**Product**
An electric honey extractor: a centrifuge that empties twelve combs at a time, both faces, in one automatic cycle.

**Who needs it and why**
Professional beekeepers who work the honey room alone. Turning frames by hand halfway through costs them half the day.

**Must fit**
- Twelve Langstroth frames, 450 x 232 x 35 mm, 482 mm over the lugs, up to 3 kg each when full
- Earthed 230 V single-phase socket, 16 A
- Concrete floor; M10 anchors are allowed

**Targets**
- No frame is touched between loading and unloading
- At full speed, at least 15 g acting square to the comb face
- Survives a run with one full frame missing
- Floor space 1.5 x 1.5 m; mass up to 170 kg
- Frames are lifted over an edge no higher than 1.25 m
- Two buckets, 350 mm tall, fill at once; each outlet has at least 40 mm of clear bore
- The rotating part lifts out for cleaning without disturbing the drive

**Safety**
- The loading cover stays locked until rotation has ended, also in a power cut
- Standstill within 10 s of an emergency stop or power cut; a stop button within reach of the person loading
- The cover lifts with less than 40 N, stays open by itself, and lets the user watch the combs

**Environment**
- Indoors, 5 to 35 °C; washed with water at up to 60 °C
- Honey touches food-safe materials only
- Electrical enclosure IP54

**Business**
- 120 machines a year
- Factory cost up to €4,500; tooling up to €10,000 in all

**Design reasoning**

**Fifteen g, square to the comb**

The comb-face target decides the layout. Frames fixed like spokes need no turning, but the pull then runs along the comb, not square to it. Frames fixed across the radius get the full pull, but on one face only, and someone must turn them. So each frame stands upright in a wire cassette that swings about a post near the drum wall. It swings one way for one face and, when rotation reverses, the other way for the second.

**How far a cassette may swing**

Twelve pivots on a 469 mm radius are 243 mm apart, and a cassette reaches 254 mm from its pivot. It can't lie fully across the radius, as it would hit its neighbour's post on the way. I stop it at 60°. The comb's plane then passes 469 x sin 60° = 406 mm from the shaft. At 200 rpm that gives 178 m/s², or 18 g, square to the whole face.

Neighbours clear each other by about 5 mm; with pivots at 450 mm they would collide. The outermost hoop corner sweeps a radius of 489 mm, so a drum of 1000 mm bore leaves 11 mm.

**Keeping twelve cassettes in step**

Two neighbours swinging towards each other would clash. Twelve actuators would settle that, but not at this cost. Instead a crank under each cassette runs in a slot of one acetal guide ring, so all swing alike. On starting, the cassettes lag, and centrifugal force throws them out. Twelve springs pull them back to radial for loading.

The ring grows more than the steel: about 1.5 mm at its hangers between 20 and 60 °C. Its tracks leave 2.5 mm on that side.

Each cassette lands on a folded 2 mm partition, which also ties the basket's two wheels together. A full one, its post left out, presses with 4.3 kg x 178 m/s² x 130/116 = 860 N. The lever ratio is centre of mass to stop.

**Drive below, bearing above**

A motor over the drum would obstruct loading and have to come off before the basket. The buckets already lift the drum 394 mm off the floor, so the gearmotor goes underneath. The price is a hole in the floor. The floor is therefore a cone, high in the middle, with a collar that a skirt under the basket overlaps by 26 mm.

Holding the basket from below only would leave the top open. But one missing comb pulls with 3 kg x 439 /s² x 0.42 m = 550 N, 0.41 m above the lower bearing. That puts about 150 MPa into a 25 mm shaft and lets the basket sway. A 60 x 10 mm bar across the rim holds a second, self-aligning bearing. The basket may tilt on its drive, 0.28 m below the combs' middle, so this bearing takes 550 N x 0.28 / 0.60, about 250 N.

The basket's hub stands on the drive stub's nose and is turned by a 10 mm cross pin in an open slot. With the bar off, it lifts straight out.

A 0.75 kW three-phase motor through 7.5:1 gives about 32 N m. Bringing 15 kg m² to 200 rpm in 20 s takes 16 N m. An inverter runs it from the single-phase socket and reverses it without contactors. A spring-applied brake acts when power goes.

**A thin drum that is part of the stand**

The shell is 0.8 mm stainless 304, about 15 kg; at 1.5 mm it would be near 28 kg. Sheet this thin needs help at both ends. A 45 x 3 mm band clamps it under the rim and carries the studs for the legs' upper ends. At the bottom it stands on three tube arms, whose end plates are bolted to the legs and welded to the shell. Drum, band and 60 x 40 x 2 mm legs then brace each other. Sleeves keep the M8 bolts from crushing the legs.

**Covers and lock**

Two clear half discs of 8 mm acrylic hinge on the bar. The loading lid opens past upright, to 133°, and leans on two spring strips. A magnet holds it with 400 N without power and must be energised to let go, so a power cut leaves it locked. The controller releases it only when the motor's pulses have ended. The service lid is held by a screw that needs a key. The controls hang on the rear leg, within the floor space allowed, in a box with welded walls, a foam gasket under its panel and cable glands below. One emergency stop is on that panel, a second on the band under the loading lid's edge.

**Letting honey out**

Each outlet is a 50 mm tube with 47 mm bore. A flat gate swings over a silicone ring, which is squeezed from 3 to 2.4 mm. A ball valve would have cavities to clean; this one comes apart with two nuts.

**Making 120 a year**

The tooling budget rules out press tools for sheet parts.
- Shell: punched flat, rolled, butt welded, then beaded. Floor: spun.
- Plates and boxes: laser cut and folded, the 2 mm sheet to an inner radius of one thickness.
- Legs, arms and spokes: sawn from stock sections.
- Band and wheel rings: rolled from flat bar.
- Hubs, stubs and housings: turned, with the shafts' bearing seats ground.
- Cassettes: bent rod with stock welded mesh. 2,880 panels a year don't pay for a tool of their own.
- Foot pads: pressed in rubber, in a simple two-plate mould.

Gearmotor, inverter, bearings, hinges, magnet, plain bushes, switches and fasteners are bought.

**Order of assembly**

1. Weld the arms to the drive plate and put the gearbox's bolts in from above, as the drum will cover them. Weld floor, collar and outlets to the shell.
2. Set the drum on the arms; weld on the end plates. Clamp the band and bolt on the legs.
3. Lift the drive unit in from below.
4. Build the basket on the bench with cassettes, springs and guide ring. Lower it onto the nose until the slot drops over the pin.
5. Fit the bar with its bearing, then lock, lids, gates and controls.

**Check against the brief**

- Twelve frames: met; pockets are 43 mm wide for 35 mm frames, with about 7 mm to spare the other way, and the wheels are 515 mm apart for 482 mm over the lugs.
- No handling between faces: provided by the swing; cycle times to be tested with honey.
- 15 g: met, 18 g over the whole face.
- One frame missing: to be tested. I estimate about 100 MPa in the shell at its rim and at the end plates' welds.
- Floor space: met, about 1.1 x 1.3 m, cord aside. Concrete floor: met, an 11 mm hole in each foot takes an M10 anchor.
- Mass: met by estimate, 145 kg.
- Loading edge: met, 1.13 m.
- Buckets: met, 394 mm free below the outlets. Bore: met, 47 mm.
- Supply: met, 1.1 kW behind a 12.5 A fuse.
- Basket out without disturbing the drive: met, but at an estimated 57 kg it needs a hoist, as two people would each raise over 28 kg above the 1.13 m rim. The top stub is tapped for an M8 lifting eye, good for 140 kg, which comes with the machine.
- Locked until standstill: provided; to be tested. A broken pulse cable would look like standstill, though, so a second sign of rotation must be added before release.
- Stop within 10 s: 15 kg m² x 20.9 rad/s / (6 x 7.5 N m) = 7 s; to be tested.
- Stop within reach: met; the second is 1.10 m up and 0.30 m beside the middle of the loading side.
- Cover under 40 N: met by estimate. Lid, lock parts and four 1.5 N m hinges need (7.8 + 1.4 + 6) N m / 0.47 m = 32 N, or 35 N if their friction strays by 20%. Hinges of 2.5 N m would need 41 N. The lid stays open and is clear; when closed, it sinks shut over its last 50°.
- 5 to 35 °C and 60 °C washing: met for the guide ring's play, but not shown for the control box. Its walls shed 45 W at 25 K, so a 35 °C room makes it 60 °C inside, and common inverters are rated for 40 to 50 °C. It needs one rated for 60 °C, or a larger box.
- Food-safe materials: mainly stainless steel, acetal and silicone chosen; certificates to be collected.
- IP54: to be tested.
- Cost and tooling: not costed. Stock mesh, stock sections and the single guide ring serve them, but quotes have to be set against the €4,500 and €10,000.

Trade-offs I accept:
- Combs must be loaded in opposite pairs. Six on one side would pull almost four times as hard as one missing comb, so an accelerometer on the control board, which sways with the rear leg, stops the run-up at a level to be found by test. It reads from 0 Hz, as 200 rpm is only 3.3 Hz and common vibration sensors start at 10 Hz.
- The cassettes' end hoops have the least margin, so all hoops are bent from bright-drawn rod, not annealed. That this is enough isn't shown: their stress at the partition, and how far the welds soften them, are still to be worked out.
- The outlets' bores start about 4 mm above the floor's edge, so a little honey stays behind for the wash.

To the buyer: two safety needs are missed, as a single fault can defeat each. The lid lock needs the second sign of rotation named above. Emergency stops and lid contacts share one safety channel, and one fault there could leave the basket driven with a lid open. A second channel is needed, with its own lid contacts and inverter input. Its circuit, the way it shows up a fault, and the places of its contacts and cables have to be worked out. The model that follows has neither; please hold the release until both are in.

design.py (build123d, millimetres) builds the pieces and their assembly, and ends with product, the parts list, where each made piece names the folder of its shop programs. Its other words: bodies: what moves as one, the first standing still; joins: how the copies of a body hold; joints: a tree, each at 0 in the pose drawn; after: joints that move first; holds_by: the pair that keeps a setting, or hand, or load; stops: copies that meet at the end of a range; loops: pins that close a linkage; springs: their two ends; cables: drawn only; order: each copy with the way it comes from, and how far; show: about six seconds of the product at work; comes_out: pulls right out; along: threaded on before the wire is fixed; carries: the load of its use; yearly: how many are made in a year; spec: the ratings, loads, sizes and flows of such a product. Part 1 of 3:

FILE: design.py
"""Electric self-turning honey extractor: twelve cassettes in a 1000 mm drum."""
from math import asin, atan2, cos, degrees, radians, sin, sqrt

from build123d import *


# Drum
DRUM_R, DRUM_H, DRUM_Z, WALL = 500, 740, 394, 0.8  # inside radius, height, lower edge, sheet; the dressed butt weld isn't drawn
RIM_Z = DRUM_Z + DRUM_H
CURL_R, CURL_ANGLE = 4, 240  # rolled rim
SEAM_H, SEAM_STEP, SEAM_RAMP = 10, 1, 4  # the widened end that takes the floor
BEADS = [(120, 12, 6), (198, 11, 1.2), (562, 11, 1.2), (640, 12, 6)]  # height, half width, rise
CONE_EDGE, CONE_TOP, CONE_FLAT, CONE_BEND = 13.5, 85, 50, 4  # the floor is high in the middle
PIPE_D, PIPE_WALL, PIPE_HOLE = 50, 1.5, 50.1  # the outlets, sold as 2 inch
COLLAR_D, COLLAR_HOLE, COLLAR_L, COLLAR_DROP = 70, 70.1, 51, 4

# Rim band
BAND_H, BAND_T, BAND_Z = 45, 3, 1102.5
BAND_JOINTS = (279.3, 99.3)  # two like halves
BAND_R = DRUM_R + WALL + BAND_T
LUG_GAP, LUG_R, LUG_BEND, LUG_HOLE_R, LUG_PITCH = 9, 525, 4.5, 516, 20
PAD_W, PAD_H, PAD_T, STUD_PITCH = 60, 40, 8, 30
PAD_R = BAND_R + PAD_T
STUD_R, LEG_STUD_L, BOX_STUD_L, BRACKET_STUD_L = BAND_R + 0.4, 58, 60, 23  # one diameter of thread in pad and cap nut

# Stand
LEG_ANGLES = (90, 210, 330)
LEG_W, LEG_D, LEG_WALL, LEG_CORNER, LEG_TOP = 60, 40, 2, 4, 1122
LEG_R, LEG_FACE, LEG_BOLT_Z = PAD_R + LEG_D / 2, PAD_R + LEG_D, 346
SLEEVE_D, SLEEVE_HOLE = 12, 12.1  # sleeves, welded in and dressed flush, keep the bolts from crushing the legs
FOOT_L, FOOT_W, FOOT_T, FOOT_CHAMFER, FOOT_R = 78, 72, 3, 8, 546
ANCHOR_D, ANCHOR_X = 11, 25  # for an M10 floor anchor
SHOE_FLOOR, SHOE_WALL, SHOE_H, SHOE_TAB, SHOE_GRIP = 5, 4, 15, 20, 0.5
LEG_Z = SHOE_FLOOR + FOOT_T
PLUG_HEAD, PLUG_DEEP, PLUG_RIB, PLUG_GRIP = 4, 12, 1.2, 0.06  # the ribs are drawn as the tube bends them
END_H, END_T, END_Z, END_KNEE, END_LEAN = 95, 5, 371.5, 28, 6.1  # the tips lie on the drum, which braces the stand
ARM_W, ARM_H, ARM_WALL, ARM_CORNER, ARM_START = 50, 25, 3, 5, 70  # width and inner end
ARM_L = PAD_R - END_T - ARM_START
PLATE_D, PLATE_T, PLATE_HOLE = 280, 10, 48  # drive plate
PLATE_TOP = DRUM_Z + PLATE_T

# Gate valves
VALVE_ANGLES, VALVE_Z = (270, 30), 435
STUB_START, STUB_L, VALVE_FACE = 498.5, 39, 539
GATE_R, EAR_R, EAR_X, FLANGE_T, GATE_T, GATE_GAP, GATE_SLOT = 40, 13, 42, 6, 3, 0.2, 8.4
HANDLE_END, HANDLE_W, HANDLE_DROP, GATE_BLEND = 118, 29, 4.5, 25
SEAL_D, SEAL_CORD, GROOVE_D, GROOVE_W, GROOVE_DEEP = 60, 3, 61.6, 4, 2.2  # O-ring 57 x 3, stretched into its groove

# Top bar and lids
BAR_L, BAR_W, BAR_T, BAR_SCREW_X, BAR_SCREW_R = 1070, 60, 10, 16, 523
BAR_TOP, FRONT, REAR = RIM_Z + BAR_T, 270, 90
BRACKET_H, BRACKET_T, SEAT_T = 42, 5, 10
BRACKET_Z, SEAT_L = RIM_Z - SEAT_T - BRACKET_H / 2, BAR_L / 2 - PAD_R
LID_R, LID_T, LID_CORNER, LID_SCREW_HOLE = 528, 8, 5, 7
LID_TOP = RIM_Z + LID_T
HINGE_X, HINGE_Z, HINGE_YS = 36, 1151, (-465, -155, 155, 465)
HINGE_W, KNUCKLE_R, LEAF_DROP, BAR_LEAF, LID_LEAF = 38, 6, 2, 31, 54
BAR_LEAF_HOLES, LID_LEAF_HOLES = [(-19, -10), (-19, 10)], [(18, 0), (42, 0)]
REST_YS, REST_W, REST_T, REST_BEND = (-310, 310), 30, 2.5, 11.25  # spring strip
REST_HOLES = [(-12, 0), (2, 0)]
REST_PATH = [(-20, REST_T / 2), (31, REST_T / 2), (-27, 87), (-38, 87)]  # x and height above the bar

# Lid lock
LOCK_ANGLE, LOCK_R = 340, 542
MAGNET_D, MAGNET_H, ARMATURE_D, ARMATURE_T, LOCK_LEAD_X, LOCK_LEAD_HOLE = 50, 27, 52, 6, 14, 9
TAB_L, TAB_T, TAB_HOLES = 96, 3, [(x, y) for x in (-85, -52) for y in (-15, 15)]
CUSHION_T, SHIM_T = 1, 1  # the armature rocks on rubber, and shims set the magnet's height
MAGNET_Z = LID_TOP - CUSHION_T - ARMATURE_T - MAGNET_H
LOCK_TOP = MAGNET_Z - SHIM_T
LOCK_W, LOCK_H, LOCK_D, LOCK_LIP, LOCK_SCREW_X, LOCK_GLAND_Z, LOCK_REACH = 90, 45, 64, 18, 35, 28, 1.5
GUARD_ANGLE, GUARD_R = 174, 516  # one screw holds the service lid shut
BLOCK_L, BLOCK_H, BLOCK_T, BLOCK_NOTCH = 22, 22, 12, (6, 10)  # its seat on the band, notched for the rim
SENSOR_ANGLE, SENSOR_R, SENSOR_TOP, SENSOR_L = 150, 518, RIM_Z - 8, 40  # the service lid's contact
SENSOR_TAB, SENSOR_TAB_Z = (26, 22, 3), 1100
SHEET = 2  # boxes and partitions; every sheet is bent to an inner radius of one thickness
BEND = 2 * SHEET
BOX_START = BEND + 1  # past a bend a wall widens to close the corner

# Basket
COUNT, PIVOT_R, SWING = 12, 469, 60
PITCH = 360 / COUNT
WHEEL_Z, WHEEL_T, WHEEL_GAP = 540, 6, 515
WHEEL_TOP, UPPER_WHEEL_Z = WHEEL_Z + WHEEL_T, WHEEL_Z + WHEEL_T + WHEEL_GAP
RING_IN, RING_W, HUB_R, SPOKE_W = PIVOT_R - 6.5, 20, 188, 25  # a wheel is a rolled ring, twelve spokes and a hub plate; the ring stands behind the posts
SPOKE_L = sqrt(RING_IN ** 2 - (SPOKE_W / 2) ** 2) - HUB_R
LIGHT_D, LIGHT_R, SPIGOT_HOLE, ROD_HOLE, HOOK_HOLE = 90, 115, 34.2, 8.1, 7
TUBE_D, TUBE_WALL, SKIRT_D, SKIRT_WALL, SKIRT_L = 40, 3, 90, 2, 40
PARTITION_LEG = 35

# Cassettes, for Langstroth frames of 450 x 232 x 35 that are 482 over their lugs
POCKET_L, POCKET_W, POCKET_H, POCKET_Z = 251, 43, 440, 28  # a frame stands on the floor wires, and its lug hangs free above the crank
MOUTH_W, FLARE_H, OUTLINE_X, OUTLINE_L, OUTLINE_BEND = 57, 25, 130, 180, 6
MESH_D, MESH_PITCH, MESH_COUNT, MESH_SUNK, MESH_Z = 3, (20, 40), (8, 10), 0.2, 210  # uprights and cross wires, which sink into each other at the welds
HOOP_D, HOOP_BEND, HOOP_COUNT, HOOP_RISE = 6, 16, 5, 8  # one side of a hoop lies high and one low, so that neighbours' hoops pass each other
POST_D, POST_WALL, BUSH_FLANGE, END_PLAY = 15, 3, 1, 2.5
BUSH_D, BUSH_L = 10, 10
POST_L = WHEEL_GAP - 2 * BUSH_FLANGE - END_PLAY
ROD_D, ROD_END, ROD_THREAD, TOMMY_D = 8, 12, 20, 3.2  # turned into the lower ring by a tommy bar, and locked there; its top is plain
ROD_L = WHEEL_GAP + 2 * WHEEL_T + 2 * ROD_END
CRANK_D, CRANK_X, CRANK_Z, CRANK_DROP, CRANK_BEND = 8, 60, 8, 24, 12
SPRING_D, SPRING_WIRE, SPRING_FREE, SPRING_Z = 14, 1.6, 152, WHEEL_Z + WHEEL_T / 2
SPRING_L = PIVOT_R - CRANK_X - CRANK_D / 2 - HUB_R
GUIDE_IN, GUIDE_OUT, GUIDE_T, GUIDE_SLOT, GUIDE_STROKE, GUIDE_TRACK = 392, 457, 6, 9, 39, 14  # of acetal, which slides dry on steel
GUIDE_TURN = degrees(atan2(CRANK_X * sin(radians(SWING)), PIVOT_R - CRANK_X * cos(radians(SWING))))
HANGER_R, HANGER_D, HANGER_NECK, HANGER_GAP, HANGER_L, HANGER_COUNT = 424, 18, 10, 8, 14.6, 6  # the gap under the spokes lets wax and water through
GUIDE_Z = WHEEL_Z - HANGER_L
TRACK_R = HANGER_R - 0.5  # more play on the inner side, as the ring grows in hot washing water

# Shaft and drive
# 1400 rpm through 7.5 : 1 give 32 N m, and 200 rpm at 54 Hz; a ramp of 20 s takes 16 N m for the loaded basket's 15 kg m2.
# The drive stub stays in the gearbox. The basket's hub stands on its nose, free to tilt, is driven by a cross pin, and lifts off for washing.
LOWER_BEARING, UPPER_BEARING = (25, 33.6, 52, 15), (15, 21, 35, 14)  # 6205 and self-aligning 2202: bore, inner ring, outside, width
LOWER_HOUSING, UPPER_HOUSING = (120, 19, 15, 44), (58, 25, 20, 28)  # diameter, height, depth of the seat, hole in the lip
PILOT_D, UPPER_SCREWS = 70, (23.5, 2, 5.5)  # the H8 recess of the gearbox's flange centres the lower housing; radius, count, hole
SHAFT_Z, LOWER_BEARING_Z, UPPER_BEARING_Z = 253, DRUM_Z - LOWER_BEARING[3], RIM_Z - UPPER_HOUSING[2]
SPIGOT_D, SPIGOT_L, SHAFT_CHAMFER, FIT, FLOAT = 33.8, 16, 1, 0.02, 3  # the top journal floats either way in its bearing
HUB_D, HUB_L, HUB_MOUTH, HUB_SEAT, HUB_CHAMFER, HUB_SLOT = 50, 42, (34, 22), (23, 38), 2, (10.2, 15)  # mouth, seat and slot: across, deep
NOSE_D, NOSE_L, NOSE_CHAMFER, NOSE_FLANGE, PIN_D, PIN_L = 20, 14, 3, 1.5, 10, 45
PIN_HOLE = PIN_D - FIT  # H7: only this press fit keeps the m6 pin in, as the hub's slot is open
HUB_Z, JOURNAL_Z = WHEEL_Z - HUB_L, RIM_Z - FLOAT
NOSE_Z, PIN_Z, UPPER_LENGTH = HUB_Z + HUB_MOUTH[1] - NOSE_FLANGE, HUB_Z + 8, JOURNAL_Z - UPPER_WHEEL_Z - WHEEL_T
LOWER_STEPS = [(LOWER_BEARING[0] - FIT, LOWER_BEARING_Z - SHAFT_Z), (LOWER_BEARING[0] + FIT / 2, DRUM_Z - SHAFT_Z),
               (32, NOSE_Z - SHAFT_Z), (NOSE_D - 2 * FIT, NOSE_Z + NOSE_L - SHAFT_Z)]  # diameter, up to this length
UPPER_STEPS = [(UPPER_BEARING[0] - FIT, UPPER_BEARING[3] + 2 * FLOAT), (20, 34), (TUBE_D, UPPER_LENGTH), (SPIGOT_D, UPPER_LENGTH + SPIGOT_L)]
EYE_D, EYE_THREAD, EYE_DEEP = 8, 15, 18  # for a lifting eye, which goes in once the bar is off; it isn't drawn, so order one per machine besides the parts listed below
KEY_W, KEY_H, KEY_L, KEY_SUNK = 8, 7, 50, 4  # DIN 6885 A
GEAR_ANGLE, GEAR_DROP, GEAR_OFFSET, GEAR_HUB, GEAR_FLANGE_T, GEAR_BOLT_R = 150, 90, 50, 92, 9, 45
KEY_Z = LOWER_BEARING_Z - GEAR_DROP

# Control box, behind the drum on the rear leg: welded shut, with a gasket under its panel; its walls shed the 45 W lost inside at 25 K
BOX_W, BOX_H, BOX_D, BOX_STUD_Y = 300, 300, 130, 121
FRAME_W, FRAME_T, GASKET_T, GASKET_GAP = 16, 3, 3, 2
PANEL_Z = BOX_D + FRAME_T + GASKET_GAP + SHEET
PANEL_SCREWS = [(i * (BOX_W / 2 - 9), j * (BOX_H / 2 - 9)) for i in (-1, 0, 1) for j in (-1, 0, 1) if i or j]
GLAND_XS, GLAND_Z, GLAND_HOLE, CLINCH_HOLE = range(-110, 111, 44), 65, 16.2, 5.4
BOX_EARTHS, PANEL_EARTH = [(25, -105), (55, -85), (85, -65)], (70, -105)  # for cord, inverter and panel
INVERTER_AT, INVERTER, SUPPLY_AT, SUPPLY, UNIT_HOLES = (-95, 0), (70, 140, 105), (-25, 0), (43, 140, 32), [(0, -77), (0, 77)]
BOARD_AT, BOARD, BOARD_LIFT, STANDOFF_D = (70, 40), (90, 100, 1.6), 8, 4.2
ACCELEROMETER = (13, 18, 3)  # in the middle of the board; it stops the run-up of a one-sided load
BOARD_HOLES = [(x, y) for x in (-40, 40) for y in (-45, 45)]
SCREEN_AT, SCREEN_CUT, SCREEN_BEZEL = (20, 60), (118, 74), (146, 90, 4)
SCREEN_HOLES = [(x, y) for x in (-66, 66) for y in (-36, 36)]
STOP_AT, STOP_HOLE, STOP_DEEP, FUSE_AT, FUSE_HOLE, FUSE_DEEP = (60, -50), 22.3, 47, (30, -100), 15.2, 45
SWITCH_AT, SWITCH_HOLE, SWITCH_PLATE, SWITCH_BODY = (-25, -100), 10, (48, 48, 5), (43, 43, 27.6)
SWITCH_HOLES = [(x, y) for x in (-18, 18) for y in (-18, 18)]
SIGNAL_D, MAINS_D, CLIP_RISE, CLIP_Z, CLIP_ANGLES = 5, 8.4, 3.5, 1056, (135, 110, 75, 45, 5)  # cables and their clips

# A second emergency stop on the band, under the loading lid's edge
STATION_ANGLE, STATION_Z, STATION_W, STATION_BASE, STATION_LID, STATION_GLAND = 30, 1096, 68, 30, 23, 16
STATION_PLATE, STATION_HOLES = (68, 56, 6), [(-27, -20), (27, 20)]

# Standard fasteners by thread
HEX = {5: (8, 3.5), 6: (10, 4), 8: (13, 5.3), 10: (16, 6.4)}  # across flats, height of a bolt's head
CLEAR = {3: 3.2, 4: 4.5, 5: 5.5, 6: 6.6, 8: 9, 10: 11}
WASHER_T, WIDE_WASHER_T = 1.6, 1
WEDGE_WASHER_T, SERRATED_T = 2.2, 0.5  # lock washers, M5 and M4, for short screws and earth studs

UP = (Align.CENTER, Align.CENTER, Align.MIN)
DOWN = (Align.CENTER, Align.CENTER, Align.MAX)
FLIP = Rot(180, 0, 0)


def polar(angle, r, z, side=0):
    """Upright, with x pointing away from the shaft."""
    return Rot(0, 0, angle) * Pos(r, side, z)


def facing(angle, r, z, side=0):
    """With z pointing away from the shaft and y up."""
    return polar(angle, r, z, side) * Plane.YZ.location


def pair(apart):
    return -apart / 2, apart / 2


def moved(points, by):
    return [(x + by[0], y + by[1]) for x, y in points]


def ring(outside, inside, length):
    with BuildPart() as part:
        with BuildSketch():
            Circle(outside / 2)
            Circle(inside / 2, mode=Mode.SUBTRACT)
        extrude(amount=length)
    return part.part


def box_tube(width, height, wall, corner, length):
    with BuildPart() as part:
        with BuildSketch():
            RectangleRounded(width, height, corner)
            offset(amount=-wall, mode=Mode.SUBTRACT)
        extrude(amount=length)
    return part.part


def holed_plate(width, height, thickness, holes, d, corner=2):
    with BuildPart() as part:
        with BuildSketch():
            RectangleRounded(width, height, corner)
            with Locations(holes):
                Circle(d / 2, mode=Mode.SUBTRACT)
        extrude(amount=thickness)
    return part.part


def wire(points, d, bend):
    with BuildPart() as part:
        with BuildLine():
            FilletPolyline(*points, radius=bend)
        with BuildSketch(Plane(points[0], z_dir=Vector(points[1]) - Vector(points[0]))):
            Circle(d / 2)
        sweep()
    return part.part


def strip(plane, points, thickness, width, bend=None):
    """Folded sheet; the points are the corners of its middle line."""
    with BuildPart() as part:
        with BuildLine(plane) as line:
            FilletPolyline(*points, radius=bend or 1.5 * thickness)
        start = plane.from_local_coords(points[0])
        with BuildSketch(Plane(start, x_dir=plane.z_dir, z_dir=plane.from_local_coords(points[1]) - start)):
            Rectangle(width, thickness)
        sweep(path=line.wire())
    return part.part


# Drum
def jog(start, end):
    """Two arcs that step the wall in or out."""
    middle = (Vector(start) + Vector(end)) / 2
    arc = TangentArc(start, middle, tangent=(0, 1))
    TangentArc(middle, end, tangent=arc % 1)


OUTLETS = [facing(a, DRUM_R, VALVE_Z - DRUM_Z) for a in VALVE_ANGLES]


def make_shell():
    with BuildPart() as shell:
        with BuildSketch(Plane.XZ):
            with BuildLine():
                seam = Line((DRUM_R + SEAM_STEP, 0), (DRUM_R + SEAM_STEP, SEAM_H))
                below = SEAM_H + SEAM_RAMP
                jog(seam @ 1, (DRUM_R, below))
                for z, half, rise in BEADS:
                    Line((DRUM_R, below), (DRUM_R, z - half))
                    jog((DRUM_R, z - half), (DRUM_R + rise, z))
                    jog((DRUM_R + rise, z), (DRUM_R, z + half))
                    below = z + half
                top = Line((DRUM_R, below), (DRUM_R, DRUM_H - CURL_R))
                JernArc(top @ 1, (0, 1), CURL_R, -CURL_ANGLE)
                offset(amount=WALL, side=Side.RIGHT)
            make_face()
        revolve(axis=Axis.Z)
        with Locations(OUTLETS):
            Cylinder(PIPE_HOLE / 2, 20, mode=Mode.SUBTRACT)
    return shell.part


FLOOR_PROFILE = [(COLLAR_HOLE / 2, CONE_TOP), (CONE_FLAT, CONE_TOP), (DRUM_R + SEAM_STEP - WALL, CONE_EDGE - WALL), (DRUM_R + SEAM_STEP - WALL, 0)]


def make_floor():
    with BuildPart() as floor:
        with BuildSketch(Plane.XZ):
            with BuildLine():
                FilletPolyline(*FLOOR_PROFILE, radius=CONE_BEND - WALL)
                offset(amount=WALL, side=Side.LEFT)
            make_face()
        revolve(axis=Axis.Z)
    return floor.part


def make_collar():
    return ring(COLLAR_D, COLLAR_D - 2 * PIPE_WALL, COLLAR_L)


# Rim band
BAND_MID, LUG_Y = BAND_R - BAND_T / 2, (LUG_GAP + BAND_T) / 2
LUG_ANGLE = degrees(asin((LUG_Y + LUG_BEND) / (BAND_MID + LUG_BEND)))
LUG_ROOT = (BAND_MID + LUG_BEND) * cos(radians(LUG_ANGLE))


def make_rim_band():
    with BuildPart() as band:
        with BuildSketch():
            with BuildLine():
                lug = Line((LUG_R, LUG_Y), (LUG_ROOT, LUG_Y))
                heel = JernArc(lug @ 1, lug % 1, LUG_BEND, LUG_ANGLE - 90)
                bow = JernArc(heel @ 1, heel % 1, BAND_MID, 180 - 2 * LUG_ANGLE)
                heel = JernArc(bow @ 1, bow % 1, LUG_BEND, LUG_ANGLE - 90)
                Line(heel @ 1, (-LUG_R, LUG_Y))
            trace(line_width=BAND_T)
        extrude(amount=BAND_H / 2, both=True)
        for x, d in ((-LUG_HOLE_R, CLEAR[6]), (LUG_HOLE_R, 6)):  # one lug is tapped; the cap nuts lock the bolts
            with Locations([Pos(x, LUG_Y, z) * Rot(90, 0, 0) for z in pair(LUG_PITCH)]):
                Cylinder(d / 2, BAND_T, mode=Mode.SUBTRACT)
    return band.part


def make_band_pad():
    return holed_plate(PAD_W, PAD_H, PAD_T, [(x, 0) for x in pair(STUD_PITCH)], 8)


# Stand
LEG_HOLES = [(y, z - LEG_Z) for y in pair(STUD_PITCH) for z in (LEG_BOLT_Z, BAND_Z)]


def make_leg():
    with BuildPart() as leg:
        add(box_tube(LEG_D, LEG_W, LEG_WALL, LEG_CORNER, LEG_TOP - LEG_Z))
        with BuildSketch(Plane.YZ):
            with Locations(LEG_HOLES):
                Circle(SLEEVE_HOLE / 2)
        extrude(amount=LEG_D, both=True, mode=Mode.SUBTRACT)
    return leg.part


def make_leg_sleeve():
    return ring(SLEEVE_D, CLEAR[8], LEG_D)


def foot_outline():
    with BuildSketch() as outline:
        Rectangle(FOOT_L, FOOT_W)
        chamfer(outline.vertices(), FOOT_CHAMFER)
    return outline.sketch


def make_foot():
    with BuildPart() as foot:
        extrude(foot_outline(), FOOT_T)
        with Locations((ANCHOR_X, 0)):
            Hole(ANCHOR_D / 2)
    return foot.part


def make_foot_pad():
    with BuildPart() as pad:
        with BuildSketch():
            add(foot_outline())
            offset(amount=SHOE_WALL)
        extrude(amount=SHOE_H)
        with Locations((-FOOT_L / 2 - SHOE_WALL, 0)):
            Cylinder(SHOE_TAB / 2, SHOE_FLOOR, align=UP)
        with BuildSketch(Plane.XY.offset(SHOE_FLOOR)):
            add(foot_outline())
            offset(amount=-SHOE_GRIP)
        extrude(amount=SHOE_H, mode=Mode.SUBTRACT)
        with Locations((ANCHOR_X, 0)):
            Hole(ANCHOR_D / 2)
    return pad.part


def make_leg_plug():
    with BuildPart() as plug:
        with BuildSketch():
            RectangleRounded(LEG_D, LEG_W, LEG_CORNER)
        extrude(amount=PLUG_HEAD)
        fillet(plug.edges().group_by(Axis.Z)[-1], 2)
        width, height = LEG_D - 2 * LEG_WALL, LEG_W - 2 * LEG_WALL
        with Locations((0, 0, -PLUG_DEEP)):
            add(box_tube(width - 2 * PLUG_RIB, height - 2 * PLUG_RIB, 1.6, 2, PLUG_DEEP))
        with Locations([(0, 0, z) for z in (-4, -7, -10)]):
            add(box_tube(width + PLUG_GRIP, height + PLUG_GRIP, 1.6, LEG_CORNER - LEG_WALL, 0.9))
    return plug.part


END_PATH = [(-END_H / 2, END_T / 2), (END_KNEE, END_T / 2), (END_H / 2, END_T / 2 - END_LEAN)]
END_HOLES, END_BEND = [(x, LEG_BOLT_Z - END_Z) for x in pair(STUD_PITCH)], 2 * END_T

def make_end_plate():
    with BuildPart() as plate:
        add(strip(Plane.YZ, END_PATH, END_T, LEG_W, END_BEND))
        with Locations(END_HOLES):
            Hole(CLEAR[8] / 2)
    return plate.part


def make_arm():
    return box_tube(ARM_W, ARM_H, ARM_WALL, ARM_CORNER, ARM_L)


def make_drive_plate():
    with BuildPart() as plate:
        add(ring(PLATE_D, PLATE_HOLE, PLATE_T))
        with PolarLocations(GEAR_BOLT_R, 4, 45):
            Hole(10 / 2)
    return plate.part


# Gate valves
def make_valve_stub():
    return ring(PIPE_D, PIPE_D - 2 * PIPE_WALL, STUB_L)

def lozenge():
    slope = asin((GATE_R - EAR_R) / EAR_X)
    x0, y0, x1, y1 = GATE_R * sin(slope), GATE_R * cos(slope), EAR_X + EAR_R * sin(slope), EAR_R * cos(slope)
    with BuildSketch() as outline:
        with BuildLine():
            ThreePointArc((-x0, y0), (0, GATE_R), (x0, y0))
            Line((x0, y0), (x1, y1))
            ThreePointArc((x1, y1), (EAR_X + EAR_R, 0), (x1, -y1))
            Line((x1, -y1), (x0, -y0))
            ThreePointArc((x0, -y0), (0, -GATE_R), (-x0, -y0))
            Line((-x0, -y0), (-x1, -y1))
            ThreePointArc((-x1, -y1), (-EAR_X - EAR_R, 0), (-x1, y1))
            Line((-x1, y1), (-x0, y0))
        make_face()
    return outline.sketch


def make_valve_flange():
    with BuildPart() as flange:
        extrude(lozenge(), -FLANGE_T, dir=(0, 0, 1))
        Hole(PIPE_HOLE / 2)
        with GridLocations(2 * EAR_X, 0, 2, 1):
            Hole(8 / 2)
        with Locations((0, 0, -GROOVE_DEEP)):
            add(ring(GROOVE_D + GROOVE_W, GROOVE_D - GROOVE_W, GROOVE_DEEP), mode=Mode.SUBTRACT)
    return flange.part


def make_gate():
    with BuildPart() as gate:
        with BuildSketch() as outline:
            add(lozenge())
            with Locations((HANDLE_END / 2, -HANDLE_DROP)):
                SlotOverall(HANDLE_END, HANDLE_W)
            fillet(outline.vertices().filter_by_position(Axis.X, EAR_X, EAR_X + EAR_R).sort_by(Axis.Y)[-1], GATE_BLEND)
            with Locations((-EAR_X, 0)):
                Circle(GATE_SLOT / 2, mode=Mode.SUBTRACT)
            SlotArc(CenterArc((-EAR_X, 0), 2 * EAR_X, -30, 30 - 0.13, mode=Mode.PRIVATE), GATE_SLOT, mode=Mode.SUBTRACT)  # lies on the stud when shut
            fillet(outline.vertices().filter_by_position(Axis.X, GATE_R / 2, EAR_X + EAR_R).filter_by_position(Axis.Y, -GATE_R / 2 - 4, -EAR_R), 2)
        extrude(amount=GATE_T, dir=(0, 0, 1))
    return gate.part


def make_wing_nut():
    with BuildPart() as nut:
        with BuildSketch(Plane.XZ) as wings:
            Polygon((4.4, 1), (9.3, 1.4), (15.5, 9.6), (15.5, 16), (10.5, 16), (5.5, 5.2), (4.4, 5.2), align=None)
            fillet(wings.vertices().filter_by_position(Axis.Y, 9, 16), 1.8)
            mirror(about=Plane.YZ)
        extrude(amount=1.5, both=True)
        Cone(13.5 / 2, 11 / 2, 5.5, align=UP)
        Hole(8 / 2)
    return nut.part


# Top bar and lids
HINGES = [Rot(0, 0, a) * Pos(HINGE_X, y, HINGE_Z) for a in (0, 180) for y in HINGE_YS]
LOCK = polar(LOCK_ANGLE, LOCK_R, LID_TOP)
REST_SCREWS = [p for y in REST_YS for p in moved(REST_HOLES, (0, y))]
BAR_HOLES = ([((h * Pos(p)).position.X, (h * Pos(p)).position.Y) for h in HINGES for p in BAR_LEAF_HOLES]
             + [(0, y) for y in pair(2 * UPPER_SCREWS[0])] + REST_SCREWS)  # M5
BAR_END_HOLES = [(x, y) for y in pair(2 * BAR_SCREW_R) for x in pair(2 * BAR_SCREW_X)]
SEAT_HOLES = [(BAR_SCREW_R - PAD_R - SEAT_L / 2, y) for y in pair(2 * BAR_SCREW_X)]


def make_top_bar():
    with BuildPart() as bar:
        Box(BAR_W, BAR_L, BAR_T, align=UP)
        with Locations(BAR_END_HOLES):
            Hole(CLEAR[8] / 2)
        with Locations(BAR_HOLES):
            Hole(5 / 2)
    return bar.part


def make_bar_bracket():
    return holed_plate(BAR_W, BRACKET_H, BRACKET_T, [(x, BAND_Z - BRACKET_Z) for x in pair(STUD_PITCH)], CLEAR[8], 0.5)


def make_bar_seat():
    return holed_plate(SEAT_L, BAR_W, SEAT_T, SEAT_HOLES, 8, 0.5)


LEG_CAP_T, LEG_CAP_HOLES = RIM_Z - LEG_TOP, [(BAR_SCREW_R - LEG_R, y) for y in pair(2 * BAR_SCREW_X)]


def make_leg_cap():
    return holed_plate(LEG_D, LEG_W, LEG_CAP_T, LEG_CAP_HOLES, 8, LEG_CORNER)  # the rear leg carries the bar's far end


def lid(holes):
    """A half disc with the hinge holes; holes: further ones as (place, diameter)."""
    with BuildPart() as part:
        with BuildSketch() as outline:
            Circle(LID_R)
            split(bisect_by=Plane.YZ.offset(HINGE_X))
            fillet(outline.vertices().group_by(Axis.X)[0], LID_CORNER)
            with Locations([p for y in HINGE_YS for p in moved(LID_LEAF_HOLES, (HINGE_X, y))]):
                Circle(LID_SCREW_HOLE / 2, mode=Mode.SUBTRACT)  # oversize: acrylic grows when warm
            for place, d in holes:
                with Locations(place):
                    Circle(d / 2, mode=Mode.SUBTRACT)
        extrude(amount=LID_T)
    return part.part


def make_loading_lid():
    lock = polar(LOCK_ANGLE, LOCK_R, 0)
    return lid([(lock, ARMATURE_D + 4)] + [(lock * Pos(p), LID_SCREW_HOLE) for p in TAB_HOLES])


def make_service_lid():
    return lid([(polar(GUARD_ANGLE - 180, GUARD_R, 0), LID_SCREW_HOLE)])


def leaf(length, underside, holes, knuckles):
    """Half of a cast hinge about the y axis; knuckles: (middle, width)."""
    with BuildPart() as part:
        with Locations((length / 2, 0, -LEAF_DROP)):
            Box(abs(length) - 1, HINGE_W, HINGE_Z - underside - LEAF_DROP, align=DOWN)
        fillet(part.edges().filter_by(Axis.Z).sort_by_distance((length, 0, 0))[:2], 6)
        with Locations([(x, y, -LEAF_DROP) for x, y in holes]):
            CounterSinkHole(CLEAR[5] / 2, 11.2 / 2, counter_sink_angle=90)
        Cylinder(KNUCKLE_R + 0.3, HINGE_W, rotation=(90, 0, 0), mode=Mode.SUBTRACT)
        for y, width in knuckles:
            with Locations((0, y, 0)):
                Cylinder(KNUCKLE_R, width, rotation=(90, 0, 0))
            with Locations((5 if length > 0 else -5, y, -LEAF_DROP)):
                Box(8, width, 4, align=DOWN)
    return part.part


def make_hinge_bar_leaf():
    with BuildPart() as part:
        add(leaf(-BAR_LEAF, BAR_TOP, BAR_LEAF_HOLES, [(-14, 10), (14, 10)]))
        Cylinder(2.5, HINGE_W + 1, rotation=(90, 0, 0))  # pin
    return part.part


def make_hinge_lid_leaf():
    with BuildPart() as part:
        add(leaf(LID_LEAF, LID_TOP, LID_LEAF_HOLES, [(0, 17.6)]))
        Cylinder(2.55, HINGE_W, rotation=(90, 0, 0), mode=Mode.SUBTRACT)
    return part.part


def make_lid_rest():
    with BuildPart() as rest:
        add(strip(Plane.XZ, REST_PATH, REST_T, REST_W, REST_BEND))
        with Locations(REST_HOLES):
            Cylinder(CLEAR[5] / 2, 2 * REST_T, align=UP, mode=Mode.SUBTRACT)
    return rest.part


# Lid lock
def make_lock_tab():
    with BuildPart() as tab:
        with BuildSketch() as outline:
            with Locations((-TAB_L / 2, 0)):
                Rectangle(TAB_L, ARMATURE_D)
            fillet(outline.vertices().group_by(Axis.X)[0], 3)
            Circle(ARMATURE_D / 2)
            Circle(4 / 2, mode=Mode.SUBTRACT)  # tapped for the armature's screw, which the knob locks
            with Locations(TAB_HOLES):
                Circle(CLEAR[5] / 2, mode=Mode.SUBTRACT)
        extrude(amount=TAB_T)
    return tab.part


def make_knob():
    with BuildPart() as knob:
        with BuildSketch(Plane.XZ):
            with BuildLine():
                Polyline((0, 28), (0, 7), (2, 7), (2, 0), (6, 0), (6, 1.5))
                ThreePointArc((6, 1.5), (3, 7), (5, 15))
                RadiusArc((5, 15), (12, 20), 15)
                ThreePointArc((12, 20), (13.5, 22.5), (12, 25))
                TangentArc((0, 28), (12, 25), tangent=(1, 0))
            make_face()
        revolve(axis=Axis.Z)
    return knob.part


def make_magnet():
    with BuildPart() as magnet:
        Cylinder(MAGNET_D / 2, MAGNET_H, align=UP)
        chamfer(magnet.edges().filter_by(GeomType.CIRCLE), 1)
        Cylinder(5 / 2, 12, align=UP, mode=Mode.SUBTRACT)
    return magnet.part


def make_armature():
    with BuildPart() as armature:
        Cylinder(ARMATURE_D / 2, ARMATURE_T, align=DOWN)
        CounterSinkHole(CLEAR[4] / 2, 1.12 * 4, counter_sink_angle=90)
    return armature.part


MID = SHEET / 2
LOCK_SIDES = [(MID - LOCK_W / 2, -LOCK_H), (MID - LOCK_W / 2, -MID), (LOCK_W / 2 - MID, -MID), (LOCK_W / 2 - MID, -LOCK_H)]
LOCK_SCREWS = [(x, -LOCK_H / 2) for x in pair(2 * LOCK_SCREW_X)]
LOCK_AXIS = LOCK_R - BAND_R


def make_lock_box():
    """The top is folded down at the back and both sides; the sides reach the band, and have lips for the cover."""
    with BuildPart() as box:
        add(strip(Plane.XY.offset(LOCK_D / 2), LOCK_SIDES, SHEET, LOCK_D - 2 * BEND))
        add(strip(Plane.YZ, [(-LOCK_H, MID), (-MID, MID), (-MID, LOCK_D)], SHEET, LOCK_W - 2 * BEND - 2 * SHEET))
        for side in (-1, 1):
            lip = [(side * (LOCK_W / 2 - MID), LOCK_D / 2), (side * (LOCK_W / 2 - MID), LOCK_D - MID), (side * (LOCK_W / 2 - LOCK_LIP), LOCK_D - MID)]
            add(strip(Plane.XZ.offset((LOCK_H + BEND) / 2), lip, SHEET, LOCK_H - BEND - 2 * SHEET))
            with Locations((side * (LOCK_W / 2 - MID), -(LOCK_H + BOX_START) / 2, -LOCK_REACH)):
                Box(SHEET, LOCK_H - BOX_START, LOCK_REACH + BEND, align=UP)
        with Locations([(x, y, LOCK_D) for x, y in LOCK_SCREWS]):
            Hole(CLINCH_HOLE / 2, SHEET)
        with BuildSketch(Plane.XZ):
            with Locations((0, LOCK_AXIS)):
                Circle(CLEAR[5] / 2)
            with Locations((LOCK_LEAD_X, LOCK_AXIS)):
                Circle(LOCK_LEAD_HOLE / 2)
        extrude(amount=SHEET, mode=Mode.SUBTRACT)
        with Locations(Pos(LOCK_W / 2, -LOCK_H / 2, LOCK_GLAND_Z) * Rot(0, 90, 0)):
            Hole(GLAND_HOLE / 2, SHEET)
    return box.part


LOCK_COVER = [(0, LOCK_D + MID), (-LOCK_H - MID, LOCK_D + MID), (-LOCK_H - MID, SHEET)]


def make_lock_cover():
    with BuildPart() as cover:
        add(strip(Plane.YZ, LOCK_COVER, SHEET, LOCK_W))
        with Locations([(x, y, LOCK_D + SHEET) for x, y in LOCK_SCREWS]):
            Hole(CLEAR[4] / 2, SHEET)
    return cover.part


def make_sensor_tab():
    return holed_plate(*SENSOR_TAB, [(SENSOR_R - BAND_R - SENSOR_TAB[0] / 2, 0)], CLEAR[8])


def make_lid_block():
    with BuildPart() as block:
        with BuildSketch():
            Rectangle(BLOCK_L, BLOCK_H, align=(Align.MIN, Align.MAX))
            Rectangle(*BLOCK_NOTCH, align=(Align.MIN, Align.MAX), mode=Mode.SUBTRACT)
        extrude(amount=BLOCK_T / 2, both=True)
        with Locations(Pos(GUARD_R - BAND_R, 0) * Rot(90, 0, 0)):
            Cylinder(6 / 2, BLOCK_H, align=UP, mode=Mode.SUBTRACT)
    return block.part


# Basket
def wheel_ring(hole):
    with BuildPart() as part:
        add(ring(2 * (RING_IN + RING_W), 2 * RING_IN, WHEEL_T))
        with PolarLocations(PIVOT_R, COUNT):
            Hole(hole / 2)
    return part.part


def make_lower_ring():
    return wheel_ring(ROD_D)


def make_upper_ring():
    return wheel_ring(ROD_HOLE)


def make_spoke():
    with BuildPart() as spoke:
        Box(SPOKE_W, WHEEL_T, SPOKE_L, align=UP)
    return spoke.part


def make_hub_plate():
    with BuildPart() as plate:
        add(ring(2 * HUB_R, SPIGOT_HOLE, WHEEL_T))
        with PolarLocations(LIGHT_R, COUNT // 2):
            Hole(LIGHT_D / 2)
        with PolarLocations(HUB_R - WHEEL_T - HOOK_HOLE / 2, COUNT):
            Hole(HOOK_HOLE / 2)  # for the springs' hooks
    return plate.part


def make_shaft_tube():
    return ring(TUBE_D, TUBE_D - 2 * TUBE_WALL, WHEEL_GAP)


def make_skirt():
    return ring(SKIRT_D, SKIRT_D - 2 * SKIRT_WALL, SKIRT_L)


def stepped(steps, lead_in):
    with BuildPart() as shaft:
        start = 0
        for d, end in steps:
            with Locations((0, 0, start)):
                Cylinder(d / 2, end - start, align=UP)
            start = end
        ends = shaft.edges().filter_by(GeomType.CIRCLE).sort_by(Axis.Z)
        chamfer([ends[0], ends[-1]], lead_in)
    return shaft.part


KEYWAY = facing(0, LOWER_BEARING[0] / 2 - KEY_SUNK, KEY_Z - SHAFT_Z) * Rot(0, 0, 90)


def make_key():
    with BuildPart() as key:
        with BuildSketch():
            SlotOverall(KEY_L, KEY_W)
        extrude(amount=KEY_H)
    return key.part


def make_drive_stub():
    with BuildPart() as stub:
        add(stepped(LOWER_STEPS, NOSE_CHAMFER))
        with Locations(KEYWAY):
            add(make_key(), mode=Mode.SUBTRACT)
        with Locations(facing(0, 0, PIN_Z - SHAFT_Z)):
            Hole(PIN_HOLE / 2)
    return stub.part


def make_drive_hub():
    with BuildPart() as hub:
        add(stepped([(HUB_D, HUB_L), (SPIGOT_D, HUB_L + SPIGOT_L)], SHAFT_CHAMFER))
        for d, deep in (HUB_MOUTH, HUB_SEAT):
            Cylinder(d / 2, deep, align=UP, mode=Mode.SUBTRACT)
        chamfer(hub.edges().group_by(Axis.Z)[0].sort_by(SortBy.RADIUS)[0], HUB_CHAMFER)
        Box(HUB_D, *HUB_SLOT, align=UP, mode=Mode.SUBTRACT)
    return hub.part


def make_top_stub():
    with BuildPart() as stub:
        add(stepped(UPPER_STEPS, SHAFT_CHAMFER))
        Cylinder(EYE_D / 2, EYE_DEEP, align=UP, mode=Mode.SUBTRACT)
    return stub.part


def make_lower_housing():
    """Between gearbox and drive plate; the plate shuts the bearing in."""
    d, height, seat, lip = LOWER_HOUSING
    with BuildPart() as part:
        add(ring(d, lip, seat))
        add(ring(PILOT_D - FIT, lip, height))
        Cylinder(LOWER_BEARING[2] / 2, seat, align=UP, mode=Mode.SUBTRACT)  # H7, a sliding fit
        chamfer(part.edges().filter_by(GeomType.CIRCLE).filter_by(lambda e: lip < 2 * e.radius < d and e.center().Z != seat), 0.5)
        with PolarLocations(GEAR_BOLT_R, 4, 45):
            Hole(CLEAR[10] / 2)
    return part.part


def make_upper_housing():
    d, height, seat, lip = UPPER_HOUSING
    with BuildPart() as part:
        add(ring(d, lip, height))
        Cylinder((UPPER_BEARING[2] - FIT) / 2, seat, align=UP, mode=Mode.SUBTRACT)
        chamfer(part.edges().filter_by(GeomType.CIRCLE).filter_by(lambda e: e.radius > lip / 2 and e.center().Z != seat), 0.5)
        with PolarLocations(*UPPER_SCREWS[:2]):
            Hole(UPPER_SCREWS[2] / 2)
    return part.part


HOOP_Y = POCKET_W / 2 + MESH_D + HOOP_D / 2
# The partition's fold meets the hoops of either neighbour at the end of its swing.
FOLD_R = (PIVOT_R * sin(radians(SWING)) + HOOP_Y + HOOP_D / 2 + BEND) / sin(radians(SWING + PITCH / 2))
PARTITION_R = FOLD_R - 1.5 * SHEET * sqrt(2)
PARTITION_PATH = [(PARTITION_LEG / sqrt(2), -PARTITION_LEG / sqrt(2)), (0, 0), (PARTITION_LEG / sqrt(2), PARTITION_LEG / sqrt(2))]


def make_partition():
    return strip(Plane.XY.offset(WHEEL_GAP / 2), PARTITION_PATH, SHEET, WHEEL_GAP)


def make_guide_ring():
    with BuildPart() as guide:
        with BuildSketch():
            Circle(GUIDE_OUT)
            Circle(GUIDE_IN, mode=Mode.SUBTRACT)
            with PolarLocations(PIVOT_R - CRANK_X - 3 + GUIDE_STROKE / 2, COUNT):
                SlotCenterToCenter(GUIDE_STROKE, GUIDE_SLOT, mode=Mode.SUBTRACT)
            track = CenterArc((0, 0), TRACK_R, -GUIDE_TURN - 0.5, 2 * GUIDE_TURN + 1, mode=Mode.PRIVATE)
            with PolarLocations(0, HANGER_COUNT, PITCH / 2):
                SlotArc(track, GUIDE_TRACK, mode=Mode.SUBTRACT)
        extrude(amount=GUIDE_T)
    return guide.part


def make_guide_hanger():
    with BuildPart() as hanger:
        Cylinder(HANGER_D / 2, HANGER_GAP, align=UP)
        Cylinder(HANGER_NECK / 2, HANGER_L, align=UP)
        Hole(6 / 2)
    return hanger.part


# Cassette: the origin is the pivot on the lower wheel, and x points to the shaft.
MESH_Y = (POCKET_W + MESH_D) / 2
MESH_SIZE = (OUTLINE_L + MESH_D, MESH_COUNT[1] * MESH_PITCH[1])
HOOP_ZS = [POCKET_Z + MESH_Z + (2 * i + 1 - HOOP_COUNT) * MESH_PITCH[1] for i in range(HOOP_COUNT)]  # between the cross wires
STIRRUP = [(MOUTH_W / 2, POCKET_H), (MESH_Y - MESH_SUNK, POCKET_H - FLARE_H), (MESH_Y - MESH_SUNK, 0)]
STIRRUP += [(-y, z) for y, z in reversed(STIRRUP)]
OUTLINE_PATH = [(0.2, *STIRRUP[0]), *[(side * OUTLINE_L / 2, side * y, z) for side in (1, -1) for y, z in STIRRUP], (-0.2, *STIRRUP[0])]
TAIL = (POST_D + HOOP_D) / 2 * sqrt(2)  # the hoop's ends cross the post at 45 degrees
TAIL_Y = 5

HOOP_HALF = [(TAIL_Y - TAIL, TAIL_Y), (HOOP_Y - TAIL, HOOP_Y), (POCKET_L, HOOP_Y)]
HOOP_PATH = [(x, side * y, side * y * HOOP_RISE / HOOP_Y) for side in (1, -1) for x, y in HOOP_HALF[::side]]
CRANK_PATH = [(POST_D / 2, 0, CRANK_Z), (CRANK_X, 0, CRANK_Z), (CRANK_X, 0, -CRANK_DROP)]


def make_cassette_mesh():
    """A flat panel of stock welded mesh; the comb lies on the uprights."""
    with BuildPart() as mesh:
        with GridLocations(MESH_PITCH[0], 0, MESH_COUNT[0], 1):
            Cylinder(MESH_D / 2, MESH_SIZE[1])
        with BuildSketch(Plane.YZ):
            with Locations((MESH_D - MESH_SUNK, 0)), GridLocations(0, MESH_PITCH[1], 1, MESH_COUNT[1]):
                Circle(MESH_D / 2)
        extrude(amount=MESH_SIZE[0] / 2, both=True)
    return mesh.part


def make_cassette_outline():
    """One loop of wire frames both panels, and makes the floor and the flared mouth; its ends are butt welded."""
    return wire(OUTLINE_PATH, MESH_D, OUTLINE_BEND)


def make_cassette_hoop():
    """Bent from bright-drawn rod, not annealed."""
    return wire(HOOP_PATH, HOOP_D, HOOP_BEND)


def make_cassette_post():
    with BuildPart() as post:
        add(ring(POST_D, POST_D - 2 * POST_WALL, POST_L))
        with Locations(Pos(), Pos(0, 0, POST_L) * FLIP):
            Cylinder(BUSH_D / 2, BUSH_L, align=UP, mode=Mode.SUBTRACT)  # H7
    return post.part


def make_cassette_crank():
    return wire(CRANK_PATH, CRANK_D, CRANK_BEND)

def make_flanged_bush(bore, d, length, flange_d, flange_t):
    with BuildPart() as bush:
        Cylinder(flange_d / 2, flange_t, align=UP)
        Cylinder(d / 2, length - flange_t, align=DOWN)
        Hole((bore + 0.06) / 2)  # drawn as pressed in
    return bush.part


def make_pivot_rod():
    with BuildPart() as rod:
        Cylinder(ROD_D / 2, ROD_L, align=UP)
        with Locations(facing(0, 0, ROD_L - ROD_END / 2)):
            Hole(TOMMY_D / 2)
    return rod.part


def make_return_spring():
    return ring(SPRING_D, SPRING_D - 2 * SPRING_WIRE, SPRING_L)


# Worm gearmotor, size 50 with an IEC 80 brake motor: the origin is the middle of the output flange's face.
def make_gearmotor():
    with BuildPart() as unit:
        Cylinder(125 / 2, GEAR_FLANGE_T, align=DOWN)
        with PolarLocations(GEAR_BOLT_R, 4, 45):
            Hole(CLEAR[10] / 2)
        Cylinder(66 / 2, GEAR_DROP, align=DOWN)
        with BuildSketch(Plane.XY.offset(-GEAR_DROP)):
            with Locations((0, -12)):
                RectangleRounded(120, 144, 25)
        extrude(amount=87 / 2, both=True)
        motor = Plane((0, -GEAR_OFFSET, -GEAR_DROP), x_dir=(0, 1, 0), z_dir=(1, 0, 0))
        for start, end, d in ((40, 80, 70), (80, 120, 120), (120, 255, 138), (255, 375, 156)):  # adapter, flange, stator, cowl over brake, sensor and fan
            with Locations(motor.offset(start)):
                Cylinder(d / 2, end - start, align=UP)
        with BuildSketch(motor.offset(120)):
            with PolarLocations(72, 24):
                Rectangle(10, 3)  # fins
        extrude(amount=135)
        with Locations(motor * Pos(-92, 0, 180)):
            Box(64, 98, 98)  # terminal box
        Hole(40.2 / 2)
        Hole(PILOT_D / 2, 5)
        with Locations((0, 0, -GEAR_DROP)):
            Cylinder(50.2 / 2, 60.2, mode=Mode.SUBTRACT)
    return unit.part


def make_gear_hub():
    with BuildPart() as hub:
        Cylinder(40 / 2, GEAR_HUB)
        Cylinder(50 / 2, 60)  # shoulders for the unit's own bearings
        with BuildSketch():
            Circle(LOWER_BEARING[0] / 2)
            Rectangle(LOWER_BEARING[0] / 2 + 3.3, KEY_W, align=(Align.MIN, Align.CENTER))
        extrude(amount=GEAR_HUB / 2, both=True, mode=Mode.SUBTRACT)
    return hub.part


# Control box: the origin is the middle of its back.
BOX_PATH = [(MID - BOX_H / 2, BOX_D), (MID - BOX_H / 2, MID), (BOX_H / 2 - MID, MID), (BOX_H / 2 - MID, BOX_D)]
UNIT_STUDS = moved(UNIT_HOLES, INVERTER_AT) + moved(UNIT_HOLES, SUPPLY_AT)
BOX_STUDS = UNIT_STUDS + BOX_EARTHS


def make_control_box():
    with BuildPart() as box:
        add(strip(Plane.YZ, BOX_PATH, SHEET, BOX_W))
        with Locations([(x, BOX_STUD_Y) for x in pair(STUD_PITCH)]):
            Hole(CLEAR[8] / 2)
        with Locations(BOX_STUDS):
            Hole(4 / 2)
        with Locations(moved(BOARD_HOLES, BOARD_AT)):
            Hole(STANDOFF_D / 2)
        with Locations([Pos(x, -BOX_H / 2, GLAND_Z) * Rot(90, 0, 0) for x in GLAND_XS]):
            Hole(GLAND_HOLE / 2, SHEET)
    return box.part


def make_box_side():
    with BuildPart() as side:
        with BuildSketch() as outline:
            Rectangle(BOX_D - SHEET, BOX_H - 2 * SHEET, align=(Align.MIN, Align.CENTER))
            fillet(outline.vertices().group_by(Axis.X)[0], SHEET)
        extrude(amount=SHEET)
    return side.part


def box_rim(thickness, hole):
    with BuildPart() as rim:
        add(holed_plate(BOX_W, BOX_H, thickness, PANEL_SCREWS, hole, 0.5))
        with BuildSketch():
            RectangleRounded(BOX_W - 2 * FRAME_W, BOX_H - 2 * FRAME_W, 3)
        extrude(amount=thickness, mode=Mode.SUBTRACT)
    return rim.part


def make_box_frame():
    return box_rim(FRAME_T, 4)


def make_panel_gasket():
    return box_rim(GASKET_T, CLEAR[4])


def make_control_panel():
    with BuildPart() as panel:
        add(holed_plate(BOX_W, BOX_H, SHEET, PANEL_SCREWS, CLEAR[4]))
        for place, d in ((STOP_AT, STOP_HOLE), (SWITCH_AT, SWITCH_HOLE), (FUSE_AT, FUSE_HOLE), (PANEL_EARTH, 4)):
            with Locations(place):
                Hole(d / 2)
        with Locations(moved(SCREEN_HOLES, SCREEN_AT) + moved(SWITCH_HOLES, SWITCH_AT)):
            Hole(CLEAR[4] / 2)
        with BuildSketch():
            with Locations(SCREEN_AT):
                RectangleRounded(*SCREEN_CUT, 1)
        extrude(amount=SHEET, mode=Mode.SUBTRACT)
    return panel.part


def make_control_board():
    with BuildPart() as board:
        Box(*BOARD, align=UP)
        with Locations(BOARD_HOLES):
            Hole(CLEAR[3] / 2)
    return board.part


def make_accelerometer():
    with BuildPart() as module:
        Box(*ACCELEROMETER, align=UP)
    return module.part


def make_unit(size):
    """The inverter or the power supply, on a base with two lugs."""
    with BuildPart() as unit:
        add(holed_plate(size[0], size[1] + 28, 3, UNIT_HOLES, CLEAR[4]))
        Box(*size, align=UP)
    return unit.part


def make_touch_screen():
    with BuildPart() as screen:
        add(holed_plate(*SCREEN_BEZEL, SCREEN_HOLES, CLEAR[4]))
        Box(SCREEN_CUT[0] - 2, SCREEN_CUT[1] - 2, 16, align=DOWN)
        with Locations((0, 0, SCREEN_BEZEL[2])):
            Box(96, 55, 1, align=DOWN, mode=Mode.SUBTRACT)  # 4.3 inch glass
    return screen.part


def make_station_plate():
    return holed_plate(*STATION_PLATE, STATION_HOLES, 4)


def station_half(height, holes, d):
    with BuildPart() as half:
        add(holed_plate(STATION_W, STATION_W, SHEET, holes, d, 5))
        add(box_tube(STATION_W, STATION_W, SHEET, 5, height))
    return half.part


STATION_ENTRY = Pos(STATION_W / 2, 0, STATION_GLAND) * Rot(0, 90, 0)


def make_station_base():
    with BuildPart() as base:
        add(station_half(STATION_BASE, STATION_HOLES, CLEAR[4]))
        with Locations(STATION_ENTRY):
            Hole(GLAND_HOLE / 2, SHEET)
    return base.part


def make_stop_body():
    with BuildPart() as body:
        Cylinder(29.5 / 2, 11, align=UP)
        Cylinder(22 / 2, 13, align=DOWN)
        Cylinder(20 / 2, 22, align=DOWN)
        Cylinder(16.2 / 2, 11, align=UP, mode=Mode.SUBTRACT)
    return body.part


def make_stop_contacts():
    with BuildPart() as contacts:
        with Locations((0, 0, -22)):
            add(ring(26, 20, 9))
            Box(10, 38, STOP_DEEP - 22, align=DOWN)
    return contacts.part


def make_stop_head():
    with BuildPart() as head:
        with Locations((0, 0, 20)):
            Cylinder(40 / 2, 19, align=UP)
        fillet(head.edges().sort_by(Axis.Z)[-1], 8)
        with Locations((0, 0, 5)):
            Cylinder(16 / 2, 15, align=UP)
    return head.part


def make_switch_plate():
    with BuildPart() as plate:
        add(holed_plate(*SWITCH_PLATE, SWITCH_HOLES, CLEAR[4]))
        Hole(SWITCH_HOLE / 2)
    return plate.part


def make_switch_knob():
    with BuildPart() as knob:
        Cylinder(9.8 / 2, 6, align=UP)
        with Locations((0, 0, SWITCH_PLATE[2] + 0.2)):
            Cylinder(29 / 2, 3, align=UP)
            Box(8, 34, 20, align=UP)
    return knob.part


def make_fuse_holder():
    with BuildPart() as holder:
        Cylinder(18 / 2, 12, align=UP)
        Cylinder(15 / 2, 12, align=DOWN)
        Cylinder(13 / 2, FUSE_DEEP, align=DOWN)
    return holder.part


def make_cable_clip(d):
    with BuildPart() as clip:
        Box(16, 16, 2, align=UP)
        with Locations(Pos(0, 0, CLIP_RISE + d / 2) * Rot(0, 90, 0)):
            Cylinder(d / 2 + 2, 5)
            Cylinder(d / 2, 5, mode=Mode.SUBTRACT)
    return clip.part


def make_gland():
    with BuildPart() as gland:
        extrude(hexagon(19), 5)
        Cylinder(16 / 2, 8, align=DOWN)
        Cylinder(21 / 2, 25, align=UP)
        chamfer(gland.edges().sort_by(Axis.Z)[-1], 2.5)
        Hole(8.4 / 2)
    return gland.part


def make_earth_lug():
    with BuildPart() as lug:
        with BuildSketch():
            with Locations((-4, 0)):
                SlotOverall(16, 8)
            Circle(4.3 / 2, mode=Mode.SUBTRACT)
        extrude(amount=1)
        with Locations((-12, 0, 2)):
            Cylinder(2, 8, rotation=(0, 90, 0))
    return lug.part


def make_mains_plug():
    with BuildPart() as plug:
        Cylinder(36.8 / 2, 18, align=UP)
        with Locations((0, 0, 18)):
            Cone(39.5 / 2, 6, 44, align=UP)
        with GridLocations(19, 0, 2, 1):
            Cylinder(4.8 / 2, 19, align=DOWN)
    return plug.part


# Standard parts
def hexagon(across_flats):
    with BuildSketch() as outline:
        RegularPolygon(across_flats / 2, 6, major_radius=False)
    return outline.sketch


def make_hex_bolt(d, length):
    with BuildPart() as bolt:
        extrude(hexagon(HEX[d][0]), HEX[d][1])
        Cylinder(d / 2, length, align=DOWN)
    return bolt.part


def make_socket_screw(d, length):
    head, key = {5: (8.5, 4), 6: (10, 5), 8: (13, 6)}[d]
    with BuildPart() as screw:
        Cylinder(head / 2, d, align=UP)
        chamfer(screw.edges().sort_by(Axis.Z)[-1], d / 10)
        Cylinder(d / 2, length, align=DOWN)
        extrude(Pos(0, 0, d / 2) * hexagon(key), d, mode=Mode.SUBTRACT)
    return screw.part


def make_button_screw(d, length):
    head, height, key = {3: (5.7, 1.65, 2), 4: (7.6, 2.2, 2.5), 5: (9.5, 2.75, 3), 6: (10.5, 3.3, 4)}[d]
    with BuildPart() as screw:
        Cylinder(head / 2, height, align=UP)
        fillet(screw.edges().sort_by(Axis.Z)[-1], 0.85 * height)
        Cylinder(d / 2, length, align=DOWN)
        extrude(Pos(0, 0, height / 3) * hexagon(key), height, mode=Mode.SUBTRACT)
    return screw.part


def make_sunk_screw(d, length):
    with BuildPart() as screw:
        Cone(d / 2, 1.12 * d, 0.62 * d, align=DOWN)
        Cylinder(d / 2, length, align=DOWN)
        extrude(hexagon({4: 2.5, 5: 3}[d]), -0.4 * d, mode=Mode.SUBTRACT)
    return screw.part


def make_pin(d, length, align=DOWN):
    """A stud, a round sensor or a disc magnet."""
    with BuildPart() as pin:
        Cylinder(d / 2, length, align=align)
    return pin.part


def make_clinch_nut():
    with BuildPart() as nut:
        Cylinder(7.9 / 2, 2, align=UP)
        Cylinder(CLINCH_HOLE / 2, 0.9, align=DOWN)
        Hole(4 / 2)
    return nut.part
